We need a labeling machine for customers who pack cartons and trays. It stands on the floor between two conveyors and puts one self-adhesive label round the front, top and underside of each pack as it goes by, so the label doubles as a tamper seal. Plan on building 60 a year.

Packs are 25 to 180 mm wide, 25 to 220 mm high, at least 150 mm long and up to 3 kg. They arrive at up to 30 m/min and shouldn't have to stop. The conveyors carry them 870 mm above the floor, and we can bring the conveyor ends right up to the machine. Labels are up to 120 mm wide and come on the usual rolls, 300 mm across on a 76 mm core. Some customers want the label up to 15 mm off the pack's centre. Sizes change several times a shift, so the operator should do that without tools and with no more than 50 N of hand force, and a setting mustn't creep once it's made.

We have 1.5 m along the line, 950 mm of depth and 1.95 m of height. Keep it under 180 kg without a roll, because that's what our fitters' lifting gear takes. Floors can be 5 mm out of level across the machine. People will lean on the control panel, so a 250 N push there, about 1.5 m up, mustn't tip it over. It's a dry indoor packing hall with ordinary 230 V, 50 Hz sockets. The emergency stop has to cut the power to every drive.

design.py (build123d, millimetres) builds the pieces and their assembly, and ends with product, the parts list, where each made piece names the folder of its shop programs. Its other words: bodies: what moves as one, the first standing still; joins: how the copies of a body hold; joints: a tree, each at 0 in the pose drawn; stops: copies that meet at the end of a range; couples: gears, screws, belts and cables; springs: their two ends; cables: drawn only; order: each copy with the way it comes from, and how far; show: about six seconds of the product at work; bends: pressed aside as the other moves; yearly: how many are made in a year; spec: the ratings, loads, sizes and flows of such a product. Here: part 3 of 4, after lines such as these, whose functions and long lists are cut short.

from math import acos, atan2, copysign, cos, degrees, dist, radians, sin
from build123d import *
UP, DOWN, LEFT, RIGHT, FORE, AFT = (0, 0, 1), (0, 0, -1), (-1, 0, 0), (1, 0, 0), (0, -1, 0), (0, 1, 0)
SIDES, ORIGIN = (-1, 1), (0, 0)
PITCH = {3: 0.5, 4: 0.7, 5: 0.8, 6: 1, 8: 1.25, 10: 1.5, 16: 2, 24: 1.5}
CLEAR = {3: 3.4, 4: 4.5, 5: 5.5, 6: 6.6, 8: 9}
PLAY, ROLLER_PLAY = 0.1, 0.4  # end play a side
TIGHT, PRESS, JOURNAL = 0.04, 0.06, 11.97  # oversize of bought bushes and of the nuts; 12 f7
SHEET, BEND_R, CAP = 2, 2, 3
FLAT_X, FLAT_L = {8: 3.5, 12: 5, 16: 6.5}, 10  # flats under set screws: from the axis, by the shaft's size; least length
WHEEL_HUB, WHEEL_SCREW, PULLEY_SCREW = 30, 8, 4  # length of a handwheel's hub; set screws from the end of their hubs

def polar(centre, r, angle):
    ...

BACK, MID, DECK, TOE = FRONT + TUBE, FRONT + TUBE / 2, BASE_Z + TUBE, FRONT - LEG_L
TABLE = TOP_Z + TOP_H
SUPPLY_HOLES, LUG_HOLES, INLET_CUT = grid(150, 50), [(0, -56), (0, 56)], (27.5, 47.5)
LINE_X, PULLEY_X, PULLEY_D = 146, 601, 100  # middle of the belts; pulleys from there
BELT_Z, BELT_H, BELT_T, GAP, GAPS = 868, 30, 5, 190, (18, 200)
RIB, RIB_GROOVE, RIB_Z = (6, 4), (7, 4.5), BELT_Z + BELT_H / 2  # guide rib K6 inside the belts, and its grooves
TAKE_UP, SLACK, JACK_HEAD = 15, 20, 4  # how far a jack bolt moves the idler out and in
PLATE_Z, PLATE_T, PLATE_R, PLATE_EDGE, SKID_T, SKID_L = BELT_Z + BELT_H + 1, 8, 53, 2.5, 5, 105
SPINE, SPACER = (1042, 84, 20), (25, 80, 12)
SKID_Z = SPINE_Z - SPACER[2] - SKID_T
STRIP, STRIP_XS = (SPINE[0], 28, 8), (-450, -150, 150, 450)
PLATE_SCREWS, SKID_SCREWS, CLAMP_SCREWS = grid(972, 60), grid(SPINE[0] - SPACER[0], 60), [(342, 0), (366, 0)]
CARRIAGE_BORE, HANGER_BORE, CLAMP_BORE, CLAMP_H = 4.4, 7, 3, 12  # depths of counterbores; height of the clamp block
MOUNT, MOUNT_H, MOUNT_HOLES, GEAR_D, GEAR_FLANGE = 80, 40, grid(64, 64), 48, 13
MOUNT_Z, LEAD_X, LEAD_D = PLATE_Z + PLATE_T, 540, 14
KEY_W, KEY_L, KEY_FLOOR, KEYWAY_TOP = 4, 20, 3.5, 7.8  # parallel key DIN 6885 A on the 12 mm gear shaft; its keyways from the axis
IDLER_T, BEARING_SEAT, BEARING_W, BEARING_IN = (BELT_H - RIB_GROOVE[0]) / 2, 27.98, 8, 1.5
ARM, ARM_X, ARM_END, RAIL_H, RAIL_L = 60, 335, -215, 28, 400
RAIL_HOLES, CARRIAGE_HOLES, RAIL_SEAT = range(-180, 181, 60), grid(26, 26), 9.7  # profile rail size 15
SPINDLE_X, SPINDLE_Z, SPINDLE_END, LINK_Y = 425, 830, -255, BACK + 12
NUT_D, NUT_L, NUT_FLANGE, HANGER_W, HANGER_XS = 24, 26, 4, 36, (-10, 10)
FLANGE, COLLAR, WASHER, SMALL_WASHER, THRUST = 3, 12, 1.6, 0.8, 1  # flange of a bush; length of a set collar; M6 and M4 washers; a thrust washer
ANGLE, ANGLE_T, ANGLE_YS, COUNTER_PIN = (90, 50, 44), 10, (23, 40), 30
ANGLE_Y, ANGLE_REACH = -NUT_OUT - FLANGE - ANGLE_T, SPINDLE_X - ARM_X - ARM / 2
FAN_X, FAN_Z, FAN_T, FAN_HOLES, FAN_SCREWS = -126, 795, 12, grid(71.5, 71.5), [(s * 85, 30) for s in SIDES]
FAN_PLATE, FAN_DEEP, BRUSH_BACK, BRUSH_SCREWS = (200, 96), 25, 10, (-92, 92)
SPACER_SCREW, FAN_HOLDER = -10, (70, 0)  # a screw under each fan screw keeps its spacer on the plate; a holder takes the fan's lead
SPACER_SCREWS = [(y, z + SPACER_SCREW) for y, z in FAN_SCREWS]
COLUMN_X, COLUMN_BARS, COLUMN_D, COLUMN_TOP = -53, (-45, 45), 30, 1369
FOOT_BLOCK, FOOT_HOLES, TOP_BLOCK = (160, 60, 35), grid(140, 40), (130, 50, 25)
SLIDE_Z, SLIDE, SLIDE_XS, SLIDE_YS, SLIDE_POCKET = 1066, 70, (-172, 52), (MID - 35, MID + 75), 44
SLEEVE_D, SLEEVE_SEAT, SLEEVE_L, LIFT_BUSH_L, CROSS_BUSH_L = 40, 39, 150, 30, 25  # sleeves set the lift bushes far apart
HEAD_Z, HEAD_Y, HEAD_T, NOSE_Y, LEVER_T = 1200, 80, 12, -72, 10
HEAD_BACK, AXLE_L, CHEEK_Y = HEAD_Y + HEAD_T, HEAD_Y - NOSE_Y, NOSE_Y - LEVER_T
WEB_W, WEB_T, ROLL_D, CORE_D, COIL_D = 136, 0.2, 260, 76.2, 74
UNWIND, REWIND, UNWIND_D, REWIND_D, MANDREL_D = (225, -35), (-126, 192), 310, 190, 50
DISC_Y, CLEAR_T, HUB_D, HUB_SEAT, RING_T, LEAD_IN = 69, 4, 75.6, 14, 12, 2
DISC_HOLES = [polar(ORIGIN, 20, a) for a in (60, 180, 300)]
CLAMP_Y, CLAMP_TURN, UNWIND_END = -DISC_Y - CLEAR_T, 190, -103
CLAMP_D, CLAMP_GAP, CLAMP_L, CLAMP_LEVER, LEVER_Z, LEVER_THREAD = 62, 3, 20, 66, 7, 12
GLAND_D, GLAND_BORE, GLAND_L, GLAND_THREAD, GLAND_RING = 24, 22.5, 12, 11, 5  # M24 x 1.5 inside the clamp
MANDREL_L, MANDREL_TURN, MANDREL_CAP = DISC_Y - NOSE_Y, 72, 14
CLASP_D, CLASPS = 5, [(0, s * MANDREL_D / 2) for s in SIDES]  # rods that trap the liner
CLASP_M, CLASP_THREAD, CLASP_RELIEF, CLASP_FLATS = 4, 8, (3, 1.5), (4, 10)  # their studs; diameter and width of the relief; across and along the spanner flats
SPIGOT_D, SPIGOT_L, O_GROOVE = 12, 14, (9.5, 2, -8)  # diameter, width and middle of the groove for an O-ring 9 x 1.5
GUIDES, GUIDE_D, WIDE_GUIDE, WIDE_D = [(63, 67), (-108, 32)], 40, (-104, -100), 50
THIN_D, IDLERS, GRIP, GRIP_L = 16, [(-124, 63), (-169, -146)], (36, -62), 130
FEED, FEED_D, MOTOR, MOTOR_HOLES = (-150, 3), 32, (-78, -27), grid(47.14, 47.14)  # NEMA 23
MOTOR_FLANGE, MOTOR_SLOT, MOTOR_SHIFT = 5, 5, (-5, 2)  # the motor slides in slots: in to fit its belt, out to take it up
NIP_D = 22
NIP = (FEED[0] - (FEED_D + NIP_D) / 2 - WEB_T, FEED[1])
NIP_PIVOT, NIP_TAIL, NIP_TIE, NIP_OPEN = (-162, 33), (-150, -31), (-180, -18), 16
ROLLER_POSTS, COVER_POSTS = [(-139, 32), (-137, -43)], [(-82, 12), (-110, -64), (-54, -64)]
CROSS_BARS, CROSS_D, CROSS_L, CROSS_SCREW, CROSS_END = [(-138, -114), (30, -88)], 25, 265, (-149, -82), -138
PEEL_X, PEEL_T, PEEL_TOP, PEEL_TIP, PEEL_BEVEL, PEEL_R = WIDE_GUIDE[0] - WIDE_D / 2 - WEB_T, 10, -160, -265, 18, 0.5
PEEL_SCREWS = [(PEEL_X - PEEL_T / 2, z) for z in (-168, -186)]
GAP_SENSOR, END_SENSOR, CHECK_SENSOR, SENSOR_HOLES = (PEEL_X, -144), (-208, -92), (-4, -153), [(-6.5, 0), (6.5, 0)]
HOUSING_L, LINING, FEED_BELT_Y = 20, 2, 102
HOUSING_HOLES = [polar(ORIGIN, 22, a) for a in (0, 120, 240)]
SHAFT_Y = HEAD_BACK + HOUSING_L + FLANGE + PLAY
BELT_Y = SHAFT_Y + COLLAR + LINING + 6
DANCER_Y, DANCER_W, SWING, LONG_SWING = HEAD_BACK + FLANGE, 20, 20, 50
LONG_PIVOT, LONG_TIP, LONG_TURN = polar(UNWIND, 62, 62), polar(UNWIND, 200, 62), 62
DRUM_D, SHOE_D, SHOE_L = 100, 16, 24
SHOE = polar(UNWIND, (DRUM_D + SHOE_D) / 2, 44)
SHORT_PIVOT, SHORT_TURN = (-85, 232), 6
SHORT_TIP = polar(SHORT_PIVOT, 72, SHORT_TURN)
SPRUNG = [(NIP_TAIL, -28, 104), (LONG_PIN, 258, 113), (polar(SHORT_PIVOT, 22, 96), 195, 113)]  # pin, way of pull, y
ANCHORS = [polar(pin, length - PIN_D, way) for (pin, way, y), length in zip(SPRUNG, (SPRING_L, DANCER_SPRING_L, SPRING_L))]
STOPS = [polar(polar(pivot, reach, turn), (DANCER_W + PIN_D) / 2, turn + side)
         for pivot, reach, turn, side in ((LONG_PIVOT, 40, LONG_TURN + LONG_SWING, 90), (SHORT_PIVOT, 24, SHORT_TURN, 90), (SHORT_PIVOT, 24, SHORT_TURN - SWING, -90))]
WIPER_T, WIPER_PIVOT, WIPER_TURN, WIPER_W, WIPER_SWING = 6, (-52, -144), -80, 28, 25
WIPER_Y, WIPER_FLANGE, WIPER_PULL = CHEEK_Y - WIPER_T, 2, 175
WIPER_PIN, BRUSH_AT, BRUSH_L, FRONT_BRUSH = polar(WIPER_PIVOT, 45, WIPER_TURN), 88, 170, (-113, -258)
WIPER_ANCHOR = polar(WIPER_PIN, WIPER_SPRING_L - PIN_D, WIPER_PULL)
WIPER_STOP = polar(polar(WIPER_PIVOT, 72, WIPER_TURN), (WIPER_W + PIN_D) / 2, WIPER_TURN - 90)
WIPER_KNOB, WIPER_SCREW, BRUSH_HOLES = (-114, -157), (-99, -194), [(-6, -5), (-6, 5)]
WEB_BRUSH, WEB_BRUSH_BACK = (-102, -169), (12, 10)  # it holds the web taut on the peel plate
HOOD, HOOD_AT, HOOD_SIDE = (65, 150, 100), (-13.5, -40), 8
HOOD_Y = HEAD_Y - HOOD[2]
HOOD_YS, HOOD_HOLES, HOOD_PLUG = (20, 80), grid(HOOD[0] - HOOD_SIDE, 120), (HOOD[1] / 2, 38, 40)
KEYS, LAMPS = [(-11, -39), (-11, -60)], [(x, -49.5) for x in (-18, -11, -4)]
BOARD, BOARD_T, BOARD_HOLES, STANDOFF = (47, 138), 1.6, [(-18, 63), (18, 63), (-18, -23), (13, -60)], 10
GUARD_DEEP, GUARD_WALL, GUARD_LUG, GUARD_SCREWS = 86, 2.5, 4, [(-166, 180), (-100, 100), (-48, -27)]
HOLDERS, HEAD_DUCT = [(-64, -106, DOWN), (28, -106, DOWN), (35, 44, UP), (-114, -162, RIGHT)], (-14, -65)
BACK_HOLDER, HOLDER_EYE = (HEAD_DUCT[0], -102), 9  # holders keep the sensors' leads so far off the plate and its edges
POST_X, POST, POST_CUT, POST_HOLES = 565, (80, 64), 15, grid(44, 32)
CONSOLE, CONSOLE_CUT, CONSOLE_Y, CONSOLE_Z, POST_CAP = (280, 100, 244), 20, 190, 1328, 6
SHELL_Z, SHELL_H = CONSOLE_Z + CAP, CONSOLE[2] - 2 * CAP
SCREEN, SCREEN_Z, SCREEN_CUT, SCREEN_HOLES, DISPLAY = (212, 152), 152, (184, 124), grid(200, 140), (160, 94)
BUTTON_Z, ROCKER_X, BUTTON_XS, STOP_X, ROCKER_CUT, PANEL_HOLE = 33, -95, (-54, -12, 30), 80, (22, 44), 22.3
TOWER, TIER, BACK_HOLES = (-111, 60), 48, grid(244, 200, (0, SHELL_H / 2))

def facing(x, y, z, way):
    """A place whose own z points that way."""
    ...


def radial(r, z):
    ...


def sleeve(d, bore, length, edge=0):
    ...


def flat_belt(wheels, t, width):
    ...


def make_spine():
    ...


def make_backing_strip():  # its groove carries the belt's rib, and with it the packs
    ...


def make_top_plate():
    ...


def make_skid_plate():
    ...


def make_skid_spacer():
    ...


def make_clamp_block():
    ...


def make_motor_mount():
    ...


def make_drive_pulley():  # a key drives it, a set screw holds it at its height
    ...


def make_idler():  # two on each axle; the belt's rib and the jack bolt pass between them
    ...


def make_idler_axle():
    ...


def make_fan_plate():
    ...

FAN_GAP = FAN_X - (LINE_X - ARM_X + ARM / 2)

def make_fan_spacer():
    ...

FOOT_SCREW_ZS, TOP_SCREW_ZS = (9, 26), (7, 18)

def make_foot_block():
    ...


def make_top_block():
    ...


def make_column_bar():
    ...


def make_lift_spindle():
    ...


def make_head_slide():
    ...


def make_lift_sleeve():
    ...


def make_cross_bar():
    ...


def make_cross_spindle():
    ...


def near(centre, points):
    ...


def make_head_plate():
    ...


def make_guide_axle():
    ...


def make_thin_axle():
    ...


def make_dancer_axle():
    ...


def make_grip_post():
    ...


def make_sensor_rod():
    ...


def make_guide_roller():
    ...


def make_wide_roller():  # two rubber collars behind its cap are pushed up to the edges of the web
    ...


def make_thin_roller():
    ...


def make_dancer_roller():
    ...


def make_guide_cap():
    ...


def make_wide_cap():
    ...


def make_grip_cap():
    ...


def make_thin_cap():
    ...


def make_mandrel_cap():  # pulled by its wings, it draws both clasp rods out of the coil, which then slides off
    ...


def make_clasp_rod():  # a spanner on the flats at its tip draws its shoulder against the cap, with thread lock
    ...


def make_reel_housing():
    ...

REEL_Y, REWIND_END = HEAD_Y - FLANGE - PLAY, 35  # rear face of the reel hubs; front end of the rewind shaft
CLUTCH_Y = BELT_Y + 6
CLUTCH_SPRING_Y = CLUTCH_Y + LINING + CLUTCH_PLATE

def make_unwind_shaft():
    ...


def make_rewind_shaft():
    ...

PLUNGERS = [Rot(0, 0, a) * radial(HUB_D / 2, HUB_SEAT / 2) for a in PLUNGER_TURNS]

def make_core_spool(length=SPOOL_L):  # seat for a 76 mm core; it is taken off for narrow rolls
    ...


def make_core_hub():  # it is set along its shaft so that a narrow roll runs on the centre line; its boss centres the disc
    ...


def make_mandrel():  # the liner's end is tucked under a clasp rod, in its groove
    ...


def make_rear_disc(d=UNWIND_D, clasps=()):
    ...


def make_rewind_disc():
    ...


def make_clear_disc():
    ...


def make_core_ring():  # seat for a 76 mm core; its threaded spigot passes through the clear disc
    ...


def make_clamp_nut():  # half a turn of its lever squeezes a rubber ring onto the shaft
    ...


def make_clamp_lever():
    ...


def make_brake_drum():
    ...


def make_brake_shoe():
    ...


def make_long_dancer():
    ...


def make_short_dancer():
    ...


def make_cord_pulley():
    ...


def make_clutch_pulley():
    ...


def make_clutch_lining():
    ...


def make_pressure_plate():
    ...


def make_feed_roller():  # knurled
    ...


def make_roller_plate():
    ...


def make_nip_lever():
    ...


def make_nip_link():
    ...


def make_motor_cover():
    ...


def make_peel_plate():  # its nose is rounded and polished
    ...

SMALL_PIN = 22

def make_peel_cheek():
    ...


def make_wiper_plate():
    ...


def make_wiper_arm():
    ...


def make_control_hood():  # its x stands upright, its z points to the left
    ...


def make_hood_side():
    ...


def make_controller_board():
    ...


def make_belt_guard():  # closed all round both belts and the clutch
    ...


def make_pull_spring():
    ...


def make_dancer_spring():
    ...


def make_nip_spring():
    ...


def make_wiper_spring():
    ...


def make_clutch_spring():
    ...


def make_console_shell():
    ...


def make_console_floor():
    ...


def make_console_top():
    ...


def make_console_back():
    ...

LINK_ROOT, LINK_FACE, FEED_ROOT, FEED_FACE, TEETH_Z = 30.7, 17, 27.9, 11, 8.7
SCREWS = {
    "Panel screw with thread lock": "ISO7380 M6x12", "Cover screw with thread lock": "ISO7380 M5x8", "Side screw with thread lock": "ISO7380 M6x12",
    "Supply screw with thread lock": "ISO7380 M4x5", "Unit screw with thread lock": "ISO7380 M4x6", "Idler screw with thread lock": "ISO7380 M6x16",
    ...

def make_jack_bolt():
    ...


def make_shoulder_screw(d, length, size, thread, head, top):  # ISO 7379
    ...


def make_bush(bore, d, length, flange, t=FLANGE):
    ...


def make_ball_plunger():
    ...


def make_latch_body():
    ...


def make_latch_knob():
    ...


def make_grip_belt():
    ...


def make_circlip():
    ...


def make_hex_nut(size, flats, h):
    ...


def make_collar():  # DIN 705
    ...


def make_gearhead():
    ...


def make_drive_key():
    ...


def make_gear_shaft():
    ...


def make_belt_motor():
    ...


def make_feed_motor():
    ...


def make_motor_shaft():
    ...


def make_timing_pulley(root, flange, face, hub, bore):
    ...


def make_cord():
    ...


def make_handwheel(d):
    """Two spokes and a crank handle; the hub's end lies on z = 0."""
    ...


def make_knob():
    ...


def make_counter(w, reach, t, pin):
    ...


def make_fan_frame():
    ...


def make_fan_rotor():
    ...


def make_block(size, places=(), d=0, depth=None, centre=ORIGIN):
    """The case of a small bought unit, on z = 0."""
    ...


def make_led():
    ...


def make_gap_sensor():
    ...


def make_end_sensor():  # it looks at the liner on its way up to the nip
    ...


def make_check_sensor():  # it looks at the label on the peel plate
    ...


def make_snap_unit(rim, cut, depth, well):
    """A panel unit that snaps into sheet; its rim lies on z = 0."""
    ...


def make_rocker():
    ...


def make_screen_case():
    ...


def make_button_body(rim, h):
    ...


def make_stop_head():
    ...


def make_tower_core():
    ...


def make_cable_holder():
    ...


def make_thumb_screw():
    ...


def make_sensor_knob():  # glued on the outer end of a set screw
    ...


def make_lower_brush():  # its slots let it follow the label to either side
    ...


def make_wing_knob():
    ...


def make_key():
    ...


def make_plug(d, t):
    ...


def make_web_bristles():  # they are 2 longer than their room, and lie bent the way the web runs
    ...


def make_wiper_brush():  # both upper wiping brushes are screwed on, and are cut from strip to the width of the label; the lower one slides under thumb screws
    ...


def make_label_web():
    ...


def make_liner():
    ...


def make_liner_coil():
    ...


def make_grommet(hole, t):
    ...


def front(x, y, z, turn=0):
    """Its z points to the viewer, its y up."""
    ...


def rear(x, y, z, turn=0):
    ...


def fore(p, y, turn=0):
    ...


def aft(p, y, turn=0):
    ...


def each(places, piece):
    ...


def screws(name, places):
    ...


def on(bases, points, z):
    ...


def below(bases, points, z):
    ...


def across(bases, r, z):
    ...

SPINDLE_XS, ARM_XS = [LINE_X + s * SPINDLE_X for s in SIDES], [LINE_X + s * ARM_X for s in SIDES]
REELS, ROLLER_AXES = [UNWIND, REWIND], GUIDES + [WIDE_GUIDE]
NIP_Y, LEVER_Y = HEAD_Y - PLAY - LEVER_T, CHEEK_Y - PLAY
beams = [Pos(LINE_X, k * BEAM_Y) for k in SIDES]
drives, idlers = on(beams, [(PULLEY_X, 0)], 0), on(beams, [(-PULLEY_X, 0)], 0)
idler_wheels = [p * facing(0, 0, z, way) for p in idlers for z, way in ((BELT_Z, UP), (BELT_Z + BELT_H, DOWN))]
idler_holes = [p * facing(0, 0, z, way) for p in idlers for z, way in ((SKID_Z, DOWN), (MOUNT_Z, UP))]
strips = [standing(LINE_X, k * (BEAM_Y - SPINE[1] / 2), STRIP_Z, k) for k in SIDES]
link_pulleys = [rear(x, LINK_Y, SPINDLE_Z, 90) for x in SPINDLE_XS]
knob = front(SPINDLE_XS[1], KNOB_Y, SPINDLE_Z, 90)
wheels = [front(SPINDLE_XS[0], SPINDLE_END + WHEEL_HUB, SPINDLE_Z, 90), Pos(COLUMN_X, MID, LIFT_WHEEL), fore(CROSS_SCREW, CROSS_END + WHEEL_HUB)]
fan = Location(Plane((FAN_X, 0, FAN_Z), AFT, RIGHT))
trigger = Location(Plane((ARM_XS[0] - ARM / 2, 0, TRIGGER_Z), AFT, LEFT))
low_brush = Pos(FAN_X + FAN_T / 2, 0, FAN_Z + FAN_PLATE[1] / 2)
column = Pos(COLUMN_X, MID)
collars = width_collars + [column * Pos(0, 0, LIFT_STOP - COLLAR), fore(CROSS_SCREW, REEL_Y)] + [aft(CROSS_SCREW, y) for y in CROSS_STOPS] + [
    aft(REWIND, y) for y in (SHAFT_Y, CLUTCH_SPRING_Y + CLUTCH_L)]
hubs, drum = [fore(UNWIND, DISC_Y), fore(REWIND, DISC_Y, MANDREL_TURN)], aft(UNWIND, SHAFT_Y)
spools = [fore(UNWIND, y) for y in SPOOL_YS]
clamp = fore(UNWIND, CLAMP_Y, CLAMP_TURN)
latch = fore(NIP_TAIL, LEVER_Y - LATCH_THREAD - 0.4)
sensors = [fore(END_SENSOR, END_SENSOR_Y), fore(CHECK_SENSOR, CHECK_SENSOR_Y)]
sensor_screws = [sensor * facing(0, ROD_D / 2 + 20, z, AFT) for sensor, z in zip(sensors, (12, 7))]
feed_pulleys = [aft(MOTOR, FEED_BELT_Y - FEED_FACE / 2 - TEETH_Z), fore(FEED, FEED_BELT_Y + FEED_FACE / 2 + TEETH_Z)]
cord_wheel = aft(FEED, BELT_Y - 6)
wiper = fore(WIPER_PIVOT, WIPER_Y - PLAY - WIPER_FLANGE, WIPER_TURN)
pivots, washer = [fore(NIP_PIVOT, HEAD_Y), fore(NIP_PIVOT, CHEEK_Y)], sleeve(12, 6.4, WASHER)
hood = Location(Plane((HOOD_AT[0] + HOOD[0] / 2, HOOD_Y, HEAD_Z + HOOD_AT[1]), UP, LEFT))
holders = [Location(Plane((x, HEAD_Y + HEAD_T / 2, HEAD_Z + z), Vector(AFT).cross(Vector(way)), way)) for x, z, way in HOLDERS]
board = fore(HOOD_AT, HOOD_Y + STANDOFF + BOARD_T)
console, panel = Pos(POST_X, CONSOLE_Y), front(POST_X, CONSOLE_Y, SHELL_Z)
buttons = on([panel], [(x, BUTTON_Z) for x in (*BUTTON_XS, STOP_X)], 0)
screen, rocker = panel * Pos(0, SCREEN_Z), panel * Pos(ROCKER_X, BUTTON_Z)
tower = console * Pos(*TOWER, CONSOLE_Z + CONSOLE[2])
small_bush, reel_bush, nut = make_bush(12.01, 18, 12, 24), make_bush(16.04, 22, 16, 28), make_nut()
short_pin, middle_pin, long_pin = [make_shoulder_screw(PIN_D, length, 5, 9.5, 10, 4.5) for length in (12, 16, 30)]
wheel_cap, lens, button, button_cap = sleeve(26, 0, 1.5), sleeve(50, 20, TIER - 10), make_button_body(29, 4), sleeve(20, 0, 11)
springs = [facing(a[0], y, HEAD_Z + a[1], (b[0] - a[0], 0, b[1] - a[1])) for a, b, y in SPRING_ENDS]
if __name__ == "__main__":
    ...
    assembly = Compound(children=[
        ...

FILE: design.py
        *each([front(x, BACK, SPINDLE_Z) for x in SPINDLE_XS], small_bush),  # Bearer bush
        *each(link_pulleys, make_timing_pulley(LINK_ROOT, 36, LINK_FACE, 26, 12)),  # Link pulley
        *screws("Pulley set screw", across(link_pulleys, FLAT_X[12] + 6, PULLEY_SCREW)),  # Pulley set screw
        front(0, LINK_Y + TEETH_Z + LINK_FACE - 1, SPINDLE_Z) * flat_belt([((x, 0), LINK_ROOT / 2) for x in SPINDLE_XS], 1.7, 15),  # Link belt-1
        front(SPINDLE_XS[0], ANGLE_Y, SPINDLE_Z) * make_counter(48, 45, 34, COUNTER_PIN),  # Width counter-1

        *screws("Counter screw", [rear(SPINDLE_XS[0] + COUNTER_PIN, ANGLE_Y + ANGLE_T, SPINDLE_Z)]),  # Counter screw
        wheels[0] * make_handwheel(120),  # Width handwheel-1
        wheels[0] * Pos(0, 0, WHEEL_HUB) * wheel_cap,  # Width handwheel cap-1
        knob * make_knob(),  # Width knob-1
        *each([beam * Location((0, 0, PLATE_Z), 180 * k) for k, beam in enumerate(beams)], make_spine()),  # Spine
        *screws("Carriage screw", on(beams, [(s * ARM_X + x, y) for s in SIDES for x, y in CARRIAGE_HOLES], PLATE_Z - CARRIAGE_BORE)),  # Carriage screw
        *screws("Hanger screw", on(beams, [(s * SPINDLE_X + x, 0) for s in SIDES for x in HANGER_XS], PLATE_Z - HANGER_BORE)),  # Hanger screw
        *each(strips, make_backing_strip()),  # Backing strip
        *screws("Strip screw", on(strips, [(x, 0) for x in STRIP_XS], STRIP[2])),  # Strip screw
        *each(on(beams, [(s * (SPINE[0] - SPACER[0]) / 2, 0) for s in SIDES], SKID_Z + SKID_T), make_skid_spacer()),  # Skid spacer
        *each([beam * Location((s * PULLEY_X, 0, SKID_Z), 180 * (s > 0)) for beam in beams for s in SIDES], make_skid_plate()),  # Skid plate
        *each(below(beams, [(LEAD_X, 0)], SKID_Z), make_grommet(LEAD_D, SKID_T)),  # Lead grommet
        *screws("Skid screw", below(beams, SKID_SCREWS, SKID_Z)),  # Skid screw
        *each(on(idlers, [ORIGIN], BELT_Z - 1), make_idler_axle()),  # Idler axle
        *each([beam * facing(-SPINE[0] / 2 - JACK_HEAD, 0, RIB_Z, RIGHT) for beam in beams], make_jack_bolt()),  # Jack bolt
        *each(idler_wheels, make_idler()),  # Idler
        *each(on(idler_wheels, [ORIGIN], BEARING_IN), sleeve(17.1, 12, BEARING_W)),  # Bearing inner ring
        *each(on(idler_wheels, [ORIGIN], BEARING_IN), sleeve(28, 17.2, BEARING_W)),  # Bearing outer ring
        *each(idler_holes, washer),  # Idler washer
        *screws("Idler screw with thread lock", on(idler_holes, [ORIGIN], WASHER)),  # Idler screw with thread lock
        *each(on(beams, [ORIGIN], BELT_Z), make_grip_belt()),  # Grip belt
        *each(on(beams, [ORIGIN], PLATE_Z), make_top_plate()),  # Top plate
        *each(on(beams, [(LEAD_X, 0)], MOUNT_Z), make_grommet(LEAD_D, PLATE_T)),  # Plate grommet
        *screws("Plate screw", on(beams, PLATE_SCREWS, MOUNT_Z)),  # Plate screw
        *each(on(beams, [((CLAMP_SCREWS[0][0] + CLAMP_SCREWS[1][0]) / 2, 0)], MOUNT_Z), make_clamp_block()),  # Clamp block
        *screws("Clamp screw", on(beams, CLAMP_SCREWS, MOUNT_Z + CLAMP_H - CLAMP_BORE)),  # Clamp screw
        *each(on(drives, [ORIGIN], MOUNT_Z), make_motor_mount()),  # Motor mount
        *each(on(drives, [ORIGIN], MOUNT_Z + MOUNT_H), make_gearhead()),  # Gearhead
        *each(on(drives, [ORIGIN], MOUNT_Z + MOUNT_H + GEAR_FLANGE), make_belt_motor()),  # Belt motor
        *each(on(drives, [ORIGIN], BELT_Z), make_gear_shaft()),  # Gear shaft
        *each(across(drives, KEY_FLOOR, RIB_Z), make_drive_key()),  # Drive key
        *screws("Mount screw", on(drives, MOUNT_HOLES, MOUNT_Z + MOUNT_H + GEAR_FLANGE)),  # Mount screw
        *each(on(drives, [ORIGIN], BELT_Z), make_drive_pulley()),  # Drive pulley
        *screws("Drive set screw", [drive * facing(0, -16, BELT_Z + IDLER_T / 2, FORE) for drive in drives]),  # Drive set screw
        *each(on([fan], FAN_SCREWS, -FAN_GAP), make_fan_spacer()),  # Fan spacer
        fan * make_fan_plate(),  # Fan plate-1
        *screws("Spacer screw", on([fan], SPACER_SCREWS, FAN_T)),  # Spacer screw
        *screws("Fan plate screw", on([fan], FAN_SCREWS, FAN_T)),  # Fan plate screw
        fan * Pos(0, 0, FAN_T) * make_fan_frame(),  # Fan-1
        fan * Pos(0, 0, FAN_T) * make_fan_rotor(),  # Fan rotor-1
        *screws("Fan screw", on([fan], FAN_HOLES, FAN_T + FAN_DEEP)),  # Fan screw
        low_brush * make_lower_brush(),  # Lower brush-1
        low_brush * Pos(0, 0, BRUSH_BACK) * make_block((8, WEB_W, 22)),  # Lower bristles-1
        *each(on([low_brush], [(0, y) for y in BRUSH_SCREWS], BRUSH_BACK), make_thumb_screw()),  # Thumb screw
        trigger * make_block((22, 32, 14), SENSOR_HOLES, CLEAR[4]),  # Pack sensor-1
        *screws("Trigger screw", on([trigger], SENSOR_HOLES, 14)),  # Trigger screw

        column * Pos(0, 0, TABLE) * make_foot_block(),  # Foot block-1
        *screws("Foot screw", on([column], FOOT_HOLES, TABLE + FOOT_BLOCK[2])),  # Foot screw
        *each(on([column], [(x, 0) for x in COLUMN_BARS], TABLE), make_column_bar()),  # Column bar
        column * Pos(0, 0, COLUMN_TOP - TOP_BLOCK[2]) * make_top_block(),  # Top block-1
        *screws("Bar set screw", [column * front(x, -COLUMN_D / 2 - 10, z + dz) for z, dzs in ((TABLE, FOOT_SCREW_ZS), (COLUMN_TOP - TOP_BLOCK[2], TOP_SCREW_ZS)) for x in COLUMN_BARS for dz in dzs]),  # Bar set screw
        *each([column * facing(0, 0, z, way) for z, way in ((TABLE + FOOT_BLOCK[2], UP), (COLUMN_TOP - TOP_BLOCK[2], DOWN))], small_bush),  # Column bush
        column * make_lift_spindle(),  # Lift spindle-1
        column * Pos(0, 0, SLIDE_Z) * make_head_slide(),  # Head slide-1
        *each([column * facing(0, 0, SLIDE_Z + SLIDE_POCKET, DOWN), aft(CROSS_SCREW, SLIDE_YS[1])], nut),  # Spindle nut
        *each(on([column], [(x, 0) for x in COLUMN_BARS], SLIDE_Z + SLIDE - SLEEVE_L), make_lift_sleeve()),  # Lift sleeve
        *each([column * Pos(x, 0, SLIDE_Z + SLIDE - z) for x in COLUMN_BARS for z in (SLEEVE_L, LIFT_BUSH_L)], sleeve(COLUMN_D + 4 + TIGHT, COLUMN_D + 0.06, LIFT_BUSH_L)),  # Lift bush
        *each([aft(p, y) for y in (SLIDE_YS[0], SLIDE_YS[1] - CROSS_BUSH_L) for p in CROSS_BARS], sleeve(CROSS_D + 3 + TIGHT, CROSS_D + 0.06, CROSS_BUSH_L)),  # Cross bush
        *each(wheels[1:], make_handwheel(80)),  # Handwheel
        *each(on(wheels[1:], [ORIGIN], WHEEL_HUB), wheel_cap),  # Handwheel cap
        *screws("Wheel set screw", across(wheels + [knob], FLAT_X[12] + 8, WHEEL_SCREW)),  # Wheel set screw
        *each(collars, make_collar()),  # Set collar
        *screws("Collar set screw", across(collars, 14, COLLAR / 2) + across([cord_wheel], FLAT_X[12] + 6, -6)),  # Collar set screw

        fore(ORIGIN, HEAD_BACK) * make_head_plate(),  # Head plate-1
        aft(HEAD_DUCT, HEAD_BACK) * make_grommet(20, HEAD_T),  # Head grommet-1
        *each([aft(p, HEAD_BACK) for p in CROSS_BARS], make_cross_bar()),  # Cross bar
        *screws("Bar screw", [fore(p, HEAD_Y) for p in CROSS_BARS]),  # Bar screw
        aft(CROSS_SCREW, 0) * make_cross_spindle(),  # Cross spindle-1
        fore(CROSS_SCREW, CHEEK_Y, 90) * make_counter(40, 32, 24, SMALL_PIN),  # Cross counter-1
        *screws("Counter screw", [aft(polar(CROSS_SCREW, SMALL_PIN, 90), NOSE_Y)]),  # Counter screw
        *each([aft(p, HEAD_BACK) for p in REELS], make_reel_housing()),  # Reel housing
        *screws("Housing screw", [fore(p, HEAD_Y) for reel in REELS for p in near(reel, HOUSING_HOLES)]),  # Housing screw
        *each([fore(p, HEAD_Y) for p in REELS + [CROSS_SCREW]] + [aft(p, HEAD_BACK + HOUSING_L) for p in REELS], reel_bush),  # Reel bush
        *each([fore(FEED, HEAD_Y), aft(FEED, NOSE_Y), aft(CROSS_SCREW, NOSE_Y)], small_bush),  # Head bush
        *each([fore(p, HEAD_Y) for p in ROLLER_AXES] + [fore(NIP_TIE, NIP_Y)], make_guide_axle()),  # Guide axle
        *each([fore(p, HEAD_Y - ROLLER_PLAY) for p in GUIDES], make_guide_roller()),  # Guide roller
        fore(WIDE_GUIDE, HEAD_Y - ROLLER_PLAY) * make_wide_roller(),  # Wide roller-1
        *each([place(WIDE_GUIDE, s * (WEB_W / 2 + PLAY)) for place, s in ((aft, 1), (fore, -1))], sleeve(57, WIDE_D - 1.5, 3)),  # Web collar
        *each([fore(p, NOSE_Y) for p in GUIDES], make_guide_cap()),  # Guide cap
        fore(WIDE_GUIDE, NOSE_Y) * make_wide_cap(),  # Wide cap-1
        fore(GRIP, HEAD_Y) * make_grip_post(),  # Grip post-1
        fore(GRIP, HEAD_Y - GRIP_L) * make_grip_cap(),  # Grip cap-1
        *screws("Guide screw", [aft(p, HEAD_BACK) for p in ROLLER_AXES + [GRIP]]),  # Guide screw
        *each([fore(p, HEAD_Y) for p in IDLERS + ROLLER_POSTS + COVER_POSTS] + [fore(NIP, NIP_Y)], make_thin_axle()),  # Thin axle
        *screws("Post screw", [aft(p, HEAD_BACK) for p in IDLERS + ROLLER_POSTS + COVER_POSTS + [END_SENSOR]]),  # Post screw
        *each([fore(p, HEAD_Y - ROLLER_PLAY) for p in IDLERS] + [fore(NIP, NIP_Y - ROLLER_PLAY)], make_thin_roller()),  # Thin roller
        fore(NIP, WEB_W / 2) * sleeve(NIP_D, THIN_D - 0.2, WEB_W),  # Nip tyre-1
        *each([fore(p, NOSE_Y) for p in (LONG_TIP, SHORT_TIP, IDLERS[0])] + [fore(UNWIND, UNWIND_END)], make_thin_cap()),  # Thin cap
        aft(UNWIND, UNWIND_END) * make_unwind_shaft(),  # Unwind shaft-1
        fore(UNWIND, REEL_Y) * make_circlip(),  # Circlip-1
        hubs[0] * make_core_hub(),  # Core hub-1
        *each(spools, make_core_spool()),  # Core spool
        *each([seat * p for seat in hubs[:1] + spools for p in PLUNGERS], make_ball_plunger()),  # Ball plunger
        hubs[0] * Pos(0, 0, -SHEET) * make_rear_disc(),  # Rear disc-1
        drum * make_brake_drum(),  # Brake drum-1
        clamp * Pos(0, 0, CLAMP_GAP) * make_clamp_nut(),  # Clamp nut-1
        clamp * Pos(0, 0, GLAND_L) * sleeve(GLAND_BORE, 15, GLAND_RING),  # Clamp ring-1
        clamp * radial(CLAMP_D / 2 - LEVER_THREAD, CLAMP_GAP + LEVER_Z) * make_clamp_lever(),  # Clamp lever-1
        clamp * Pos(0, 0, -CLEAR_T) * make_clear_disc(),  # Clear disc-1
        clamp * Pos(0, 0, -CLEAR_T) * make_core_ring(),  # Core ring-1
        *screws("Ring screw", on([clamp], DISC_HOLES, 0)),  # Ring screw
        aft(REWIND, REWIND_END, MANDREL_TURN) * make_rewind_shaft(),  # Rewind shaft-1

        hubs[1] * make_mandrel(),  # Mandrel-1
        hubs[1] * Pos(0, 0, -SHEET) * make_rewind_disc(),  # Rewind disc-1
        hubs[1] * Pos(0, 0, MANDREL_L) * make_mandrel_cap(),  # Mandrel cap-1
        hubs[1] * Pos(0, 0, MANDREL_L + O_GROOVE[2]) * Torus(5.25, 0.75),  # Cap ring-1

        *each(below(hubs[1:], CLASPS, MANDREL_L + CLASP_THREAD), make_clasp_rod()),  # Clasp rod
        *screws("Disc screw with thread lock", below(hubs, DISC_HOLES, -SHEET)),  # Disc screw with thread lock
        *screws("Hub set screw", across(hubs + [drum] + spools, FLAT_X[16] + 10, HUB_SEAT / 2)),  # Hub set screw
        *each([aft(REWIND, y) for y in (SHAFT_Y + COLLAR, CLUTCH_Y)], make_clutch_lining()),  # Clutch lining
        aft(REWIND, BELT_Y - 6) * make_clutch_pulley(),  # Clutch pulley-1
        aft(REWIND, BELT_Y - 5) * sleeve(18 + TIGHT, 16.06, 10),  # Clutch bush-1
        aft(REWIND, CLUTCH_Y + LINING, MANDREL_TURN) * make_pressure_plate(),  # Pressure plate-1
        aft(REWIND, CLUTCH_SPRING_Y) * make_clutch_spring(),  # Clutch spring-1
        fore(ORIGIN, DANCER_Y + LEVER_T) * make_long_dancer(),  # Long dancer-1
        fore(ORIGIN, DANCER_Y + LEVER_T) * make_short_dancer(),  # Short dancer-1
        *each([fore(p, DANCER_Y) for p in (LONG_PIVOT, SHORT_PIVOT)], make_bush(12.01, 18, 20, 24)),  # Dancer bush
        *each([aft(p, HEAD_BACK) for p in (LONG_PIVOT, SHORT_PIVOT)], make_shoulder_screw(JOURNAL, 25, 10, 16, 18, 8)),  # Dancer pivot
        *each([aft(p, HEAD_BACK + 20) for p in (LONG_PIVOT, SHORT_PIVOT)], sleeve(18, 12.1, 5)),  # Dancer shim
        *each([fore(p, DANCER_Y) for p in (LONG_TIP, SHORT_TIP)], make_dancer_axle()),  # Dancer axle
        *each([fore(p, DANCER_Y - ROLLER_PLAY) for p in (LONG_TIP, SHORT_TIP)], make_dancer_roller()),  # Dancer roller
        *screws("Dancer screw", [aft(p, DANCER_Y + LEVER_T) for p in (LONG_TIP, SHORT_TIP)]),  # Dancer screw
        aft(SHOE, DANCER_Y + LEVER_T) * make_brake_shoe(),  # Brake shoe-1
        aft(SHOE, DANCER_Y + LEVER_T + SHOE_L) * washer,  # Shoe washer-1
        *screws("Shoe screw", [aft(SHOE, DANCER_Y + LEVER_T + SHOE_L + WASHER)]),  # Shoe screw
        *each([aft(pin, DANCER_Y + LEVER_T) for pin, way, y in SPRUNG[1:]] + [aft(p, HEAD_BACK) for p in STOPS] + [aft(WIPER_ANCHOR, NOSE_Y)], middle_pin),  # Dancer pin
        *each([aft(NIP_TAIL, HEAD_Y - PLAY), aft(WIPER_PIN, WIPER_Y - PLAY - WIPER_FLANGE)] + [aft(p, HEAD_BACK) for p in ANCHORS], long_pin),  # Spring pin
        *each(pivots + [fore(WIPER_STOP, WIPER_Y)], short_pin),  # Pivot pin
        *each(on(pivots, [ORIGIN], PLAY + LEVER_T), washer),  # Pivot washer
        fore(WIPER_PIVOT, WIPER_Y) * make_shoulder_screw(7.98, 12, 6, 11, 13, 5.5),  # Wiper pivot-1
        aft(WIPER_PIVOT, CHEEK_Y) * make_hex_nut(6, 10, 3),  # Wiper nut-1
        wiper * facing(0, 0, 0, DOWN) * make_bush(8.02, 12, 12, 16, WIPER_FLANGE),  # Wiper bush-1
        springs[0] * make_nip_spring(),  # Nip spring-1
        springs[1] * make_dancer_spring(),  # Dancer spring-1
        springs[2] * make_pull_spring(),  # Pull spring-1
        springs[3] * make_wiper_spring(),  # Wiper spring-1
        aft(MOTOR, HEAD_Y) * make_feed_motor(),  # Feed motor-1
        aft(MOTOR, HEAD_Y) * make_motor_shaft(),  # Motor shaft-1
        *each([aft(p, HEAD_BACK) for p in near(MOTOR, MOTOR_HOLES)], sleeve(9, 4.3, SMALL_WASHER)),  # Motor washer
        *screws("Motor screw", [aft(p, HEAD_BACK + SMALL_WASHER) for p in near(MOTOR, MOTOR_HOLES)]),  # Motor screw
        *each([fore(p, HEAD_Y - MOTOR_FLANGE) for p in near(MOTOR, MOTOR_HOLES)], make_hex_nut(4, 7, 3.2)),  # Motor nut
        feed_pulleys[0] * make_timing_pulley(FEED_ROOT, 32, FEED_FACE, 22, 8),  # Motor pulley-1
        feed_pulleys[1] * make_timing_pulley(FEED_ROOT, 32, FEED_FACE, 24, 12),  # Feed pulley-1
        *screws("Pulley set screw", [pulley * radial(FLAT_X[d] + 6, PULLEY_SCREW) for pulley, d in zip(feed_pulleys, (8, 12))]),  # Pulley set screw
        fore(ORIGIN, FEED_BELT_Y + 4.5) * flat_belt([(p, FEED_ROOT / 2) for p in (FEED, MOTOR)], 1.2, 9),  # Feed belt-1
        aft(FEED, 0) * make_feed_roller(),  # Feed roller-1
        cord_wheel * make_cord_pulley(),  # Cord pulley-1
        fore(ORIGIN, BELT_Y) * make_cord(),  # Round belt-1
        fore(ORIGIN, HEAD_BACK + GUARD_DEEP) * make_belt_guard(),  # Belt guard-1
        *screws("Guard screw with thread lock", [aft(p, HEAD_BACK + GUARD_LUG) for p in GUARD_SCREWS]),  # Guard screw with thread lock
        fore(ORIGIN, NOSE_Y) * make_roller_plate(),  # Roller plate-1
        *screws("Front screw", [fore(p, CHEEK_Y) for p in ROLLER_POSTS + [IDLERS[1]]] + [fore(CHECK_SENSOR, WIPER_Y)]),  # Front screw
        fore(ORIGIN, HEAD_Y - PLAY) * make_nip_link(),  # Nip link-1
        fore(ORIGIN, LEVER_Y) * make_nip_lever(),  # Nip lever-1
        *screws("Nip screw with thread lock", [aft(NIP, HEAD_Y - PLAY), fore(NIP, LEVER_Y - LEVER_T)]),  # Nip screw with thread lock
        *screws("Tie screw with thread lock", [aft(NIP_TIE, HEAD_Y - PLAY), fore(NIP_TIE, LEVER_Y - LEVER_T)]),  # Tie screw with thread lock
        latch * make_latch_body(),  # Nip latch-1
        latch * make_latch_knob(),  # Nip knob-1
        fore(NIP_TAIL, LEVER_Y - LEVER_T) * make_hex_nut(8, 13, 4),  # Latch nut-1
        fore(ORIGIN, NOSE_Y) * make_motor_cover(),  # Motor cover-1
        *screws("Motor cover screw with thread lock", [fore(p, NOSE_Y - CAP) for p in COVER_POSTS]),  # Motor cover screw with thread lock
        fore((PEEL_X, PEEL_TIP), HEAD_Y) * make_peel_plate(),  # Peel plate-1
        fore(ORIGIN, NOSE_Y) * make_peel_cheek(),  # Peel cheek-1
        *screws("Peel screw", [aft(p, HEAD_BACK) for p in PEEL_SCREWS] + [fore(p, CHEEK_Y) for p in PEEL_SCREWS]),  # Peel screw
        aft(WEB_BRUSH, NOSE_Y) * make_block((*WEB_BRUSH_BACK, WEB_W / 2 - NOSE_Y), [ORIGIN], 5, 13),  # Web brush-1
        fore(ORIGIN, 0) * make_web_bristles(),  # Web bristles-1
        *screws("Web brush screw", [fore(WEB_BRUSH, CHEEK_Y)]),  # Web brush screw
        fore(GAP_SENSOR, HEAD_Y) * make_gap_sensor(),  # Gap sensor-1
        *each([fore(END_SENSOR, HEAD_Y), aft(CHECK_SENSOR, CHEEK_Y)], make_sensor_rod()),  # Sensor rod
        sensors[0] * make_end_sensor(),  # Web sensor-1
        sensors[1] * make_check_sensor(),  # Label sensor-1
        *screws("Sensor set screw", sensor_screws),  # Sensor set screw
        *each(sensor_screws, make_sensor_knob()),  # Sensor knob
        *screws("Sensor screw", [aft(p, HEAD_BACK) for p in near(GAP_SENSOR, SENSOR_HOLES)]),  # Sensor screw
        fore(ORIGIN, CHEEK_Y) * make_wiper_plate(),  # Wiper plate-1
        fore(WIPER_KNOB, WIPER_Y) * make_wing_knob(),  # Wing knob-1
        *screws("Wiper screw", [fore(p, WIPER_Y) for p in (WIPER_SCREW, FRONT_BRUSH)]),  # Wiper screw
        wiper * make_wiper_arm(),  # Wiper arm-1
        wiper * make_wiper_brush(),  # Wiper brush-1
        wiper * Location((BRUSH_AT + 12, 0, WIPER_Y - WIPER_FLANGE), (0, 90, 0)) * make_block((WEB_W, 8, 50)),  # Wiper bristles-1
        *screws("Wiper brush screw", on([wiper], near((BRUSH_AT, 0), BRUSH_HOLES), LEVER_T)),  # Wiper brush screw
        aft(FRONT_BRUSH, CHEEK_Y) * make_block((12, 12, WEB_W / 2 - CHEEK_Y), [ORIGIN], 5, 13),  # Front brush-1
        Location((FRONT_BRUSH[0] + 2, 0, HEAD_Z + FRONT_BRUSH[1] - 6), (180, 0, 0)) * make_block((8, WEB_W, 46)),  # Front bristles-1
        hood * make_control_hood(),  # Control hood-1
        hood * facing(*HOOD_PLUG, RIGHT) * make_plug(8, SHEET),  # Hood plug-1
        *each([hood, hood * Pos(0, 0, HOOD[0] - HOOD_SIDE)], make_hood_side()),  # Hood side
        *screws("Hood screw with thread lock", [hood * facing(s * HOOD[1] / 2, y, z, (s, 0, 0)) for s in SIDES for y in HOOD_YS for z in (HOOD_SIDE / 2, HOOD[0] - HOOD_SIDE / 2)]),  # Hood screw with thread lock
        *screws("Hood side screw", [aft(p, HEAD_BACK) for p in near(HOOD_AT, HOOD_HOLES)]),  # Hood side screw
        *each([aft(p, HOOD_Y) for p in near(HOOD_AT, BOARD_HOLES)], sleeve(4.2, 3, STANDOFF)),  # Standoff
        board * make_controller_board(),  # Controller board-1
        *screws("Board screw", below([board], BOARD_HOLES, 0)),  # Board screw
        *each(on([board], KEYS, BOARD_T), make_key()),  # Key
        board * Pos(*LAMPS[0], BOARD_T + 4) * make_led(),  # Amber lamp-1
        *each(on([board], LAMPS[1:], BOARD_T + 4), make_led()),  # Green lamp
        *each(holders + [aft(BACK_HOLDER, HEAD_BACK), fan * Location((*FAN_HOLDER, FAN_T), 90)], make_cable_holder()),  # Cable holder
        fore(UNWIND, WEB_W / 2) * sleeve(ROLL_D, CORE_D, WEB_W),  # Label roll-1
        fore(ORIGIN, 0) * make_label_web(),  # Label web-1
        fore(ORIGIN, 0) * make_liner(),  # Liner-1
        fore(REWIND, WEB_W / 2, MANDREL_TURN) * make_liner_coil(),  # Liner coil-1

        console * Pos(0, 0, CONSOLE_Z) * make_console_floor(),  # Console floor-1
        console * Pos(0, 0, SHELL_Z) * make_console_shell(),  # Console shell-1
        console * Pos(0, 0, SHELL_Z + SHELL_H) * make_console_top(),  # Console top-1
        *screws("Console screw with thread lock", on([Pos(POST_X, MID)], POST_HOLES, SHELL_Z)),  # Console screw with thread lock
        panel * Pos(0, 0, -CONSOLE[1] - SHEET) * make_console_back(),  # Console back-1
        *screws("Back screw with thread lock", below([panel], BACK_HOLES, -CONSOLE[1] - SHEET)),  # Back screw with thread lock
        screen * make_screen_case(),  # Touch panel-1
        screen * Pos(0, 0, 4) * make_block((*DISPLAY, 2)),  # Display-1
        *screws("Screen screw", below([screen], SCREEN_HOLES, -SHEET)),  # Screen screw
        rocker * make_snap_unit((26, 48), ROCKER_CUT, 25, (17, 32, 6)),  # Power switch-1
        rocker * make_rocker(),  # Rocker-1
        buttons[0] * button,  # Stop button-1
        buttons[1] * button,  # Start button-1
        buttons[2] * button,  # Reset button-1
        buttons[0] * Pos(0, 0, -6) * button_cap,  # Stop button cap-1
        buttons[1] * Pos(0, 0, -6) * button_cap,  # Start button cap-1
        buttons[2] * Pos(0, 0, -6) * button_cap,  # Reset button cap-1
        buttons[3] * make_button_body(60, 3),  # Emergency stop-1
        buttons[3] * make_stop_head(),  # Emergency stop head-1
        *each(below(buttons, [ORIGIN], -SHEET) + below([tower], [ORIGIN], -CAP), make_hex_nut(22, 27, 5)),  # Panel nut
        tower * make_tower_core(),  # Signal tower-1
        tower * Pos(0, 0, 16) * lens,  # Green lens-1
        *each([tower * Pos(0, 0, 16 + k * TIER) for k in (1, 2)], lens),  # White lens
    ])


# What the pieces are

GREY, RED, SILVER = "#8d8d8b paint", "#ee1f3c plastic", "aluminium"
STEEL, SHEET_STEEL, STAINLESS = "mild steel S235", "steel DC01", "stainless steel 303"
ALU, SHEET_ALU, POM = "aluminium 6061-T6", "aluminium 5052-H32", "acetal (POM)"
MADE = [
    (STEEL, GREY, "Base tube, Leg, Tube cap, Foot lug, Rear leg, Rear lug, Upright, Gusset, Top beam, Beam cap, Left arm, Right arm, Arm cap, Rail pad, Post shell, Post cap"),
    (SHEET_STEEL, GREY, "Front panel, Service cover, Type plate, Rear panel, Console floor, Console shell, Console top, Console back"),
    (ALU, SILVER, "Spine, Skid spacer, Skid plate, Top plate, Clamp block, Motor mount, Drive pulley, Idler, Hanger, Bearing angle, Bearer, Foot block, "
                  "Top block, Head slide, Lift sleeve, Reel housing, Core hub, Core spool, Clamp nut, Mandrel, Rewind disc, Brake drum, Cord pulley, Clutch pulley"),
    (ALU, "#8f8f91 anodised aluminium", "Head plate, Grip post, Long dancer, Short dancer, Roller plate, Nip link, Peel cheek, Wiper plate, Wiper arm"),
    (ALU, "#303032 anodised aluminium", "Fan plate, Fan spacer, Rear disc, Nip lever, Motor cover, Hood side, Backing strip"),
    (SHEET_ALU, "#303032 anodised aluminium", "Control hood"),
    (STAINLESS, "stainless steel", "Width spindle, Lift spindle, Cross spindle, Idler axle, Guide axle, Thin axle, Dancer axle, Unwind shaft, Rewind shaft, "
                                   "Clamp lever, Column bar, Cross bar, Clasp rod, Sensor rod, Peel plate"),
    ("stainless steel 304", "stainless steel", "Pressure plate"),
    ("phosphor bronze", "bronze", "Spindle nut, Left-hand nut"),
    ("stainless steel 420", "stainless steel", "Feed roller"),
    ("phenolic laminate", "brown plastic", "Brake shoe"),
    (POM, "black plastic", "Guide roller, Wide roller, Thin roller, Dancer roller, Grip cap, Core ring"),
    (POM, RED, "Guide cap, Wide cap, Thin cap"),
    (ALU, "#ee1f3c anodised aluminium", "Mandrel cap"),
    ("PA12", "#8f8f91 plastic", "Belt guard"),
    ("acrylic", "clear #7f95c8", "Clear disc"),
    ("felt", "grey felt", "Clutch lining"),
    ("spring steel", "steel", "Pull spring, Nip spring, Wiper spring, Clutch spring, Dancer spring"),
    ("FR4", "green plastic", "Controller board")]

FOOT, FAN, GEARED, BEARING = "levelling foot M16 x 100, base 75, 800 kg", "axial fan 80 x 80 x 25, 24 V 2 W", "geared stepper motor 5:1, 24 V 60 W, keyed shaft 12", "BEARING 6001"
RAIL, STEPPER = "profile rail 15, 400 long, with two carriages", "stepper motor NEMA 23 x 76, 24 V 50 W, 1.9 Nm, D shaft 8"
BIG_WHEEL, SMALL_WHEEL, TOUCH = "two-spoke handwheel 120 with handle, bore 12", "two-spoke handwheel 80 with handle, bore 12", "touch panel 7 inch with RS-485 and digital I/O, 24 V 8 W"

SWITCH, E_STOP, TOWER_LAMP = "lit rocker switch 24 V", "emergency stop 22 mm, two breaking contacts", "signal tower 50 mm, three LED tiers, 24 V 3 W"
LATCH = "index plunger M8x1, pin 4, travel 4, no rest position"
BLACK, WHITE, ORANGE, GREEN, METAL, PAPER = "#262628 plastic", "white plastic", "#f25c1e plastic", "#2ecc5a plastic", "steel", "#f1e9a8 paper"
BOUGHT = {  # as sold, finish, grams
    "Foot stud": (FOOT, METAL, 190), "Foot pad": (FOOT, BLACK, 60), "Hole plug": ("hole plug 22 mm, flat head", "#8d8d8b plastic", 2),
    "Hand hole plug": ("hole plug 50 mm, for a 6 mm wall", BLACK, 8), "Hood plug": ("hole plug 8 mm, flat head", BLACK, 0.3),

    "Nip latch": (LATCH, METAL, 6), "Nip knob": (LATCH, RED, 6), "Nip tyre": ("rubber tube 15 x 22, 60 Shore A, cut to 136", "black rubber", 30),
    "Ball plunger": ("press-fit ball plunger 8 x 9, 10 to 20 N", METAL, 2), "Clamp ring": ("rubber sealing ring 16 x 22 x 5", "black rubber", 1),
    "Clutch bush": ("wrapped PTFE-lined bush 16 x 18 x 10", "bronze", 4), "Wiper bush": ("flanged sintered bush 8 x 12 x 12", "bronze", 6),
    "Power supply": ("enclosed power supply 230 V to 24 V, 350 W", SILVER, 760), "Stepper drive": ("stepper drive 24 V 4 A", BLACK, 230),
    "Safety relay": ("safety relay 24 V, 10 A contacts, with reset", "yellow plastic", 160), "Mains inlet": ("IEC C14 inlet 230 V with switch and fuse T4A", BLACK, 30),
    "Fuse block": ("terminal block 24 V with fuses: 10 A for the drives, 1 A each for head, console, fan and sensor", "grey plastic", 180),
    "Weld stud": ("weld stud M5 x 12, ISO 13918", METAL, 2), "Circlip": ("shaft circlip DIN 471 16 x 1, groove 15.2 x 1.1", "blackened steel", 0.8),
    "Thrust washer": ("shim ring 12 x 18 x 1, DIN 988", METAL, 1), "Web collar": ("rubber ring 48.5 x 57 x 3", "black rubber", 2),
    "Dancer shim": ("shim rings 12 x 18, DIN 988, packed to 0.2 of play", METAL, 5), "Wiper pivot": ("shoulder screw 8 x 12, M6, ISO 7379", "blackened steel", 12),
    "Gland nut": ("gland lock nut M16 x 1.5", BLACK, 2), "Panel nut": ("panel nut M22 x 1.5", BLACK, 3),
    "Rail": (RAIL, METAL, 580), "Rail carriage": (RAIL, METAL, 180),
    "Link pulley": ("timing pulley HTD 5M, 20 teeth, bore 12", SILVER, 45), "Link belt": ("timing belt HTD 5M 1800 x 15", "black rubber", 90),
    "Motor pulley": ("timing pulley HTD 3M, 30 teeth, bore 8", SILVER, 28), "Feed pulley": ("timing pulley HTD 3M, 30 teeth, bore 12", SILVER, 26),
    "Feed belt": ("timing belt HTD 3M 246 x 9", "black rubber", 6), "Round belt": ("round belt PU 4 x 480", "green rubber", 8),
    "Grip belt": ("endless flat belt 30 x 2704 with soft facing and K6 guide", "#303032 rubber", 480),  # fitted with 0.5 % of stretch
    "Width counter": ("position counter, hollow shaft 12, 4 mm a turn", ORANGE, 70), "Cross counter": ("position counter, hollow shaft 12, 2 mm a turn", ORANGE, 40),
    "Width handwheel": (BIG_WHEEL, BLACK, 260), "Width handwheel cap": (BIG_WHEEL, "#a0a0a0 plastic", 2),
    "Handwheel": (SMALL_WHEEL, BLACK, 120), "Handwheel cap": (SMALL_WHEEL, "#a0a0a0 plastic", 2), "Width knob": ("plain knob 40, bore 12", BLACK, 80),
    "Gearhead": (GEARED, SILVER, 650), "Belt motor": (GEARED, BLACK, 600), "Gear shaft": (GEARED, METAL, 60),
    "Drive key": ("parallel key DIN6885 A 4 x 4 x 20, steel C45", METAL, 2.4),
    "Feed motor": (STEPPER, BLACK, 1050), "Motor shaft": (STEPPER, METAL, 20), "Fan": (FAN, BLACK, 55), "Fan rotor": (FAN, BLACK, 30),
    "Lower brush": ("strip brush 136 x 22, slotted back 226", BLACK, 31), "Lower bristles": ("strip brush 136 x 22, slotted back 226", WHITE, 8),
    "Front brush": ("strip brush 136 x 46, aluminium back", "#8f8f91 plastic", 55), "Front bristles": ("strip brush 136 x 46, aluminium back", WHITE, 15),
    "Wiper brush": ("strip brush 136 x 50, aluminium back", BLACK, 90), "Wiper bristles": ("strip brush 136 x 50, aluminium back", WHITE, 15),
    "Web brush": ("strip brush 136 x 23, aluminium back", BLACK, 42), "Web bristles": ("strip brush 136 x 23, aluminium back", BLACK, 8),
    "Pack sensor": ("diffuse light sensor 24 V", BLACK, 20), "Gap sensor": ("label fork sensor 24 V, 80 deep", BLACK, 45),
    "Web sensor": ("web break sensor 24 V with clamp for a 10 mm rod", "#555557 plastic", 40), "Label sensor": ("label check sensor 24 V with clamp for a 10 mm rod", BLACK, 20),
    "Angle bush": ("flanged sintered bush 12 x 18 x 12", "bronze", 16), "Bearer bush": ("flanged sintered bush 12 x 18 x 12", "bronze", 16),
    "Column bush": ("flanged sintered bush 12 x 18 x 12", "bronze", 16), "Head bush": ("flanged sintered bush 12 x 18 x 12", "bronze", 16),
    "Dancer bush": ("flanged sintered bush 12 x 18 x 20", "bronze", 23), "Reel bush": ("flanged sintered bush 16 x 22 x 16", "bronze", 24),
    "Lift bush": ("wrapped PTFE-lined bush 30 x 34 x 30", "bronze", 45), "Cross bush": ("wrapped PTFE-lined bush 25 x 28 x 25", "bronze", 23),
    "Set collar": ("set collar DIN 705 16 x 28 x 12", METAL, 38), "Dancer pivot": ("shoulder screw 12 x 25, M10, ISO 7379", METAL, 42),
    "Pivot pin": ("shoulder screw 6 x 12, M5, ISO 7379", METAL, 6), "Dancer pin": ("shoulder screw 6 x 16, M5, ISO 7379", METAL, 7),
    "Spring pin": ("shoulder screw 6 x 30, M5, ISO 7379", METAL, 10), "Wing knob": ("three-lobe knob M6 x 15", "#d04a44 plastic", 9),
    "Thumb screw": ("knurled thumb screw M4 x 16, head 16", METAL, 9), "Sensor knob": ("knurled knob 12, M4", BLACK, 1),
    "Cable holder": ("cable holder, screw-in M5", BLACK, 3), "Key": ("tact switch 12 x 12 with round cap", WHITE, 2),
    "Label roll": ("roll of labels, 136 wide, 76 core", PAPER, 6000), "Label web": ("labels on their liner, 136 wide", PAPER, 25),
    "Liner": ("bare liner, 136 wide", PAPER, 8), "Liner coil": ("wound liner, 136 wide", PAPER, 280), "Toothed washer": ("toothed lock washer DIN 6798 M5", METAL, 0.3),
    "Grommet": ("rubber grommet 25 x 19, 6 mm panel", "black rubber", 3), "Lead grommet": ("rubber grommet 14 x 8, 5 mm panel", "black rubber", 1),
    "Plate grommet": ("rubber grommet 14 x 8, 8 mm panel", "black rubber", 1), "Head grommet": ("rubber grommet 20 x 14, 12 mm panel", "black rubber", 3),
    "Touch panel": (TOUCH, "#3a3a3c plastic", 750), "Display": (TOUCH, "#121214 plastic", 80), "Power switch": (SWITCH, BLACK, 14), "Rocker": (SWITCH, "#17a04a plastic", 3),
    "Emergency stop": (E_STOP, "#f2d31b plastic", 45), "Emergency stop head": (E_STOP, "#e5262a plastic", 15),
    "Signal tower": (TOWER_LAMP, "chrome", 180), "Green lens": (TOWER_LAMP, "#a8f0b4 plastic", 25), "White lens": (TOWER_LAMP, "#ececec plastic", 25)}
for use, colour in (("Stop", "#e8555a plastic"), ("Start", GREEN), ("Reset", "#4a55e0 plastic")):
    BOUGHT[f"{use} button"] = (f"push button 22 mm, {use.lower()}, 24 V", "chrome", 25)
    BOUGHT[f"{use} button cap"] = (f"push button 22 mm, {use.lower()}, 24 V", colour, 3)
STANDARD = {**SCREWS, **{f"{use} washer": "ISO7089 M6" for use in ("Panel", "Angle", "Bearer", "Shoe", "Pivot", "Idler")}, "Earth nut": "ISO4032 M5",
            "Motor washer": "ISO7089 M4", "Motor nut": "ISO4032 M4",
            "Jack bolt": "ISO4017 M6x100", "Wiper nut": "ISO4035 M6", "Latch nut": "ISO4035 M8x1", "Cap ring": "ORING 9x1.5",
            "Foot nut": "ISO4035 M16", "Press nut": "CLINCH M5", "Small press nut": "CLINCH M4", "Cable gland": "GLAND M16", "Standoff": "STANDOFF M3x10",
            "Bearing inner ring": BEARING, "Bearing outer ring": BEARING, "Amber lamp": "LED 3", "Green lamp": "LED 3"}


def thread(male, d, start, end, pitch=None):
    return {"male": male, "d": d, "pitch": pitch or PITCH[d], "from": start, "to": end}


def along_z(male, d, start, end, at=ORIGIN, pitch=None):
    return thread(male, d, (*at, start), (*at, end), pitch)


def tapped(points, d, start, end):
    return [along_z(False, d, start, end, p) for p in points]


def tapped_across(d, outside, bore, z):
    return [thread(False, d, (outside / 2, 0, z), (bore / 2, 0, z))]


THREADS = {
    "Foot stud": [along_z(True, 16, 35, 135)], "Power supply": tapped(SUPPLY_HOLES, 4, 0, 4), "Gland nut": [along_z(False, 16, 0, 5, pitch=1.5)],
    "Panel nut": [along_z(False, 22, 0, 5, pitch=1.5)], "Rail carriage": tapped(CARRIAGE_HOLES, 4, RAIL_H, RAIL_H - 5),
    **{name: [along_z(True, 22, 0, -14, pitch=1.5)] for name in ("Stop button", "Start button", "Reset button", "Emergency stop", "Signal tower")},
    **{name: tapped_across(4, hub, bore, PULLEY_SCREW) for name, hub, bore in (("Link pulley", 26, 12), ("Motor pulley", 22, 8), ("Feed pulley", 24, 12))},
    **{name: tapped_across(6, hub, 12, WHEEL_SCREW) for name, hub in (("Width handwheel", 30), ("Handwheel", 30), ("Width knob", 40))},
    "Set collar": tapped_across(6, 28, 16, COLLAR / 2), "Width counter": tapped([(COUNTER_PIN, 0)], 4, 0, 10), "Cross counter": tapped([(SMALL_PIN, 0)], 4, 0, 10),
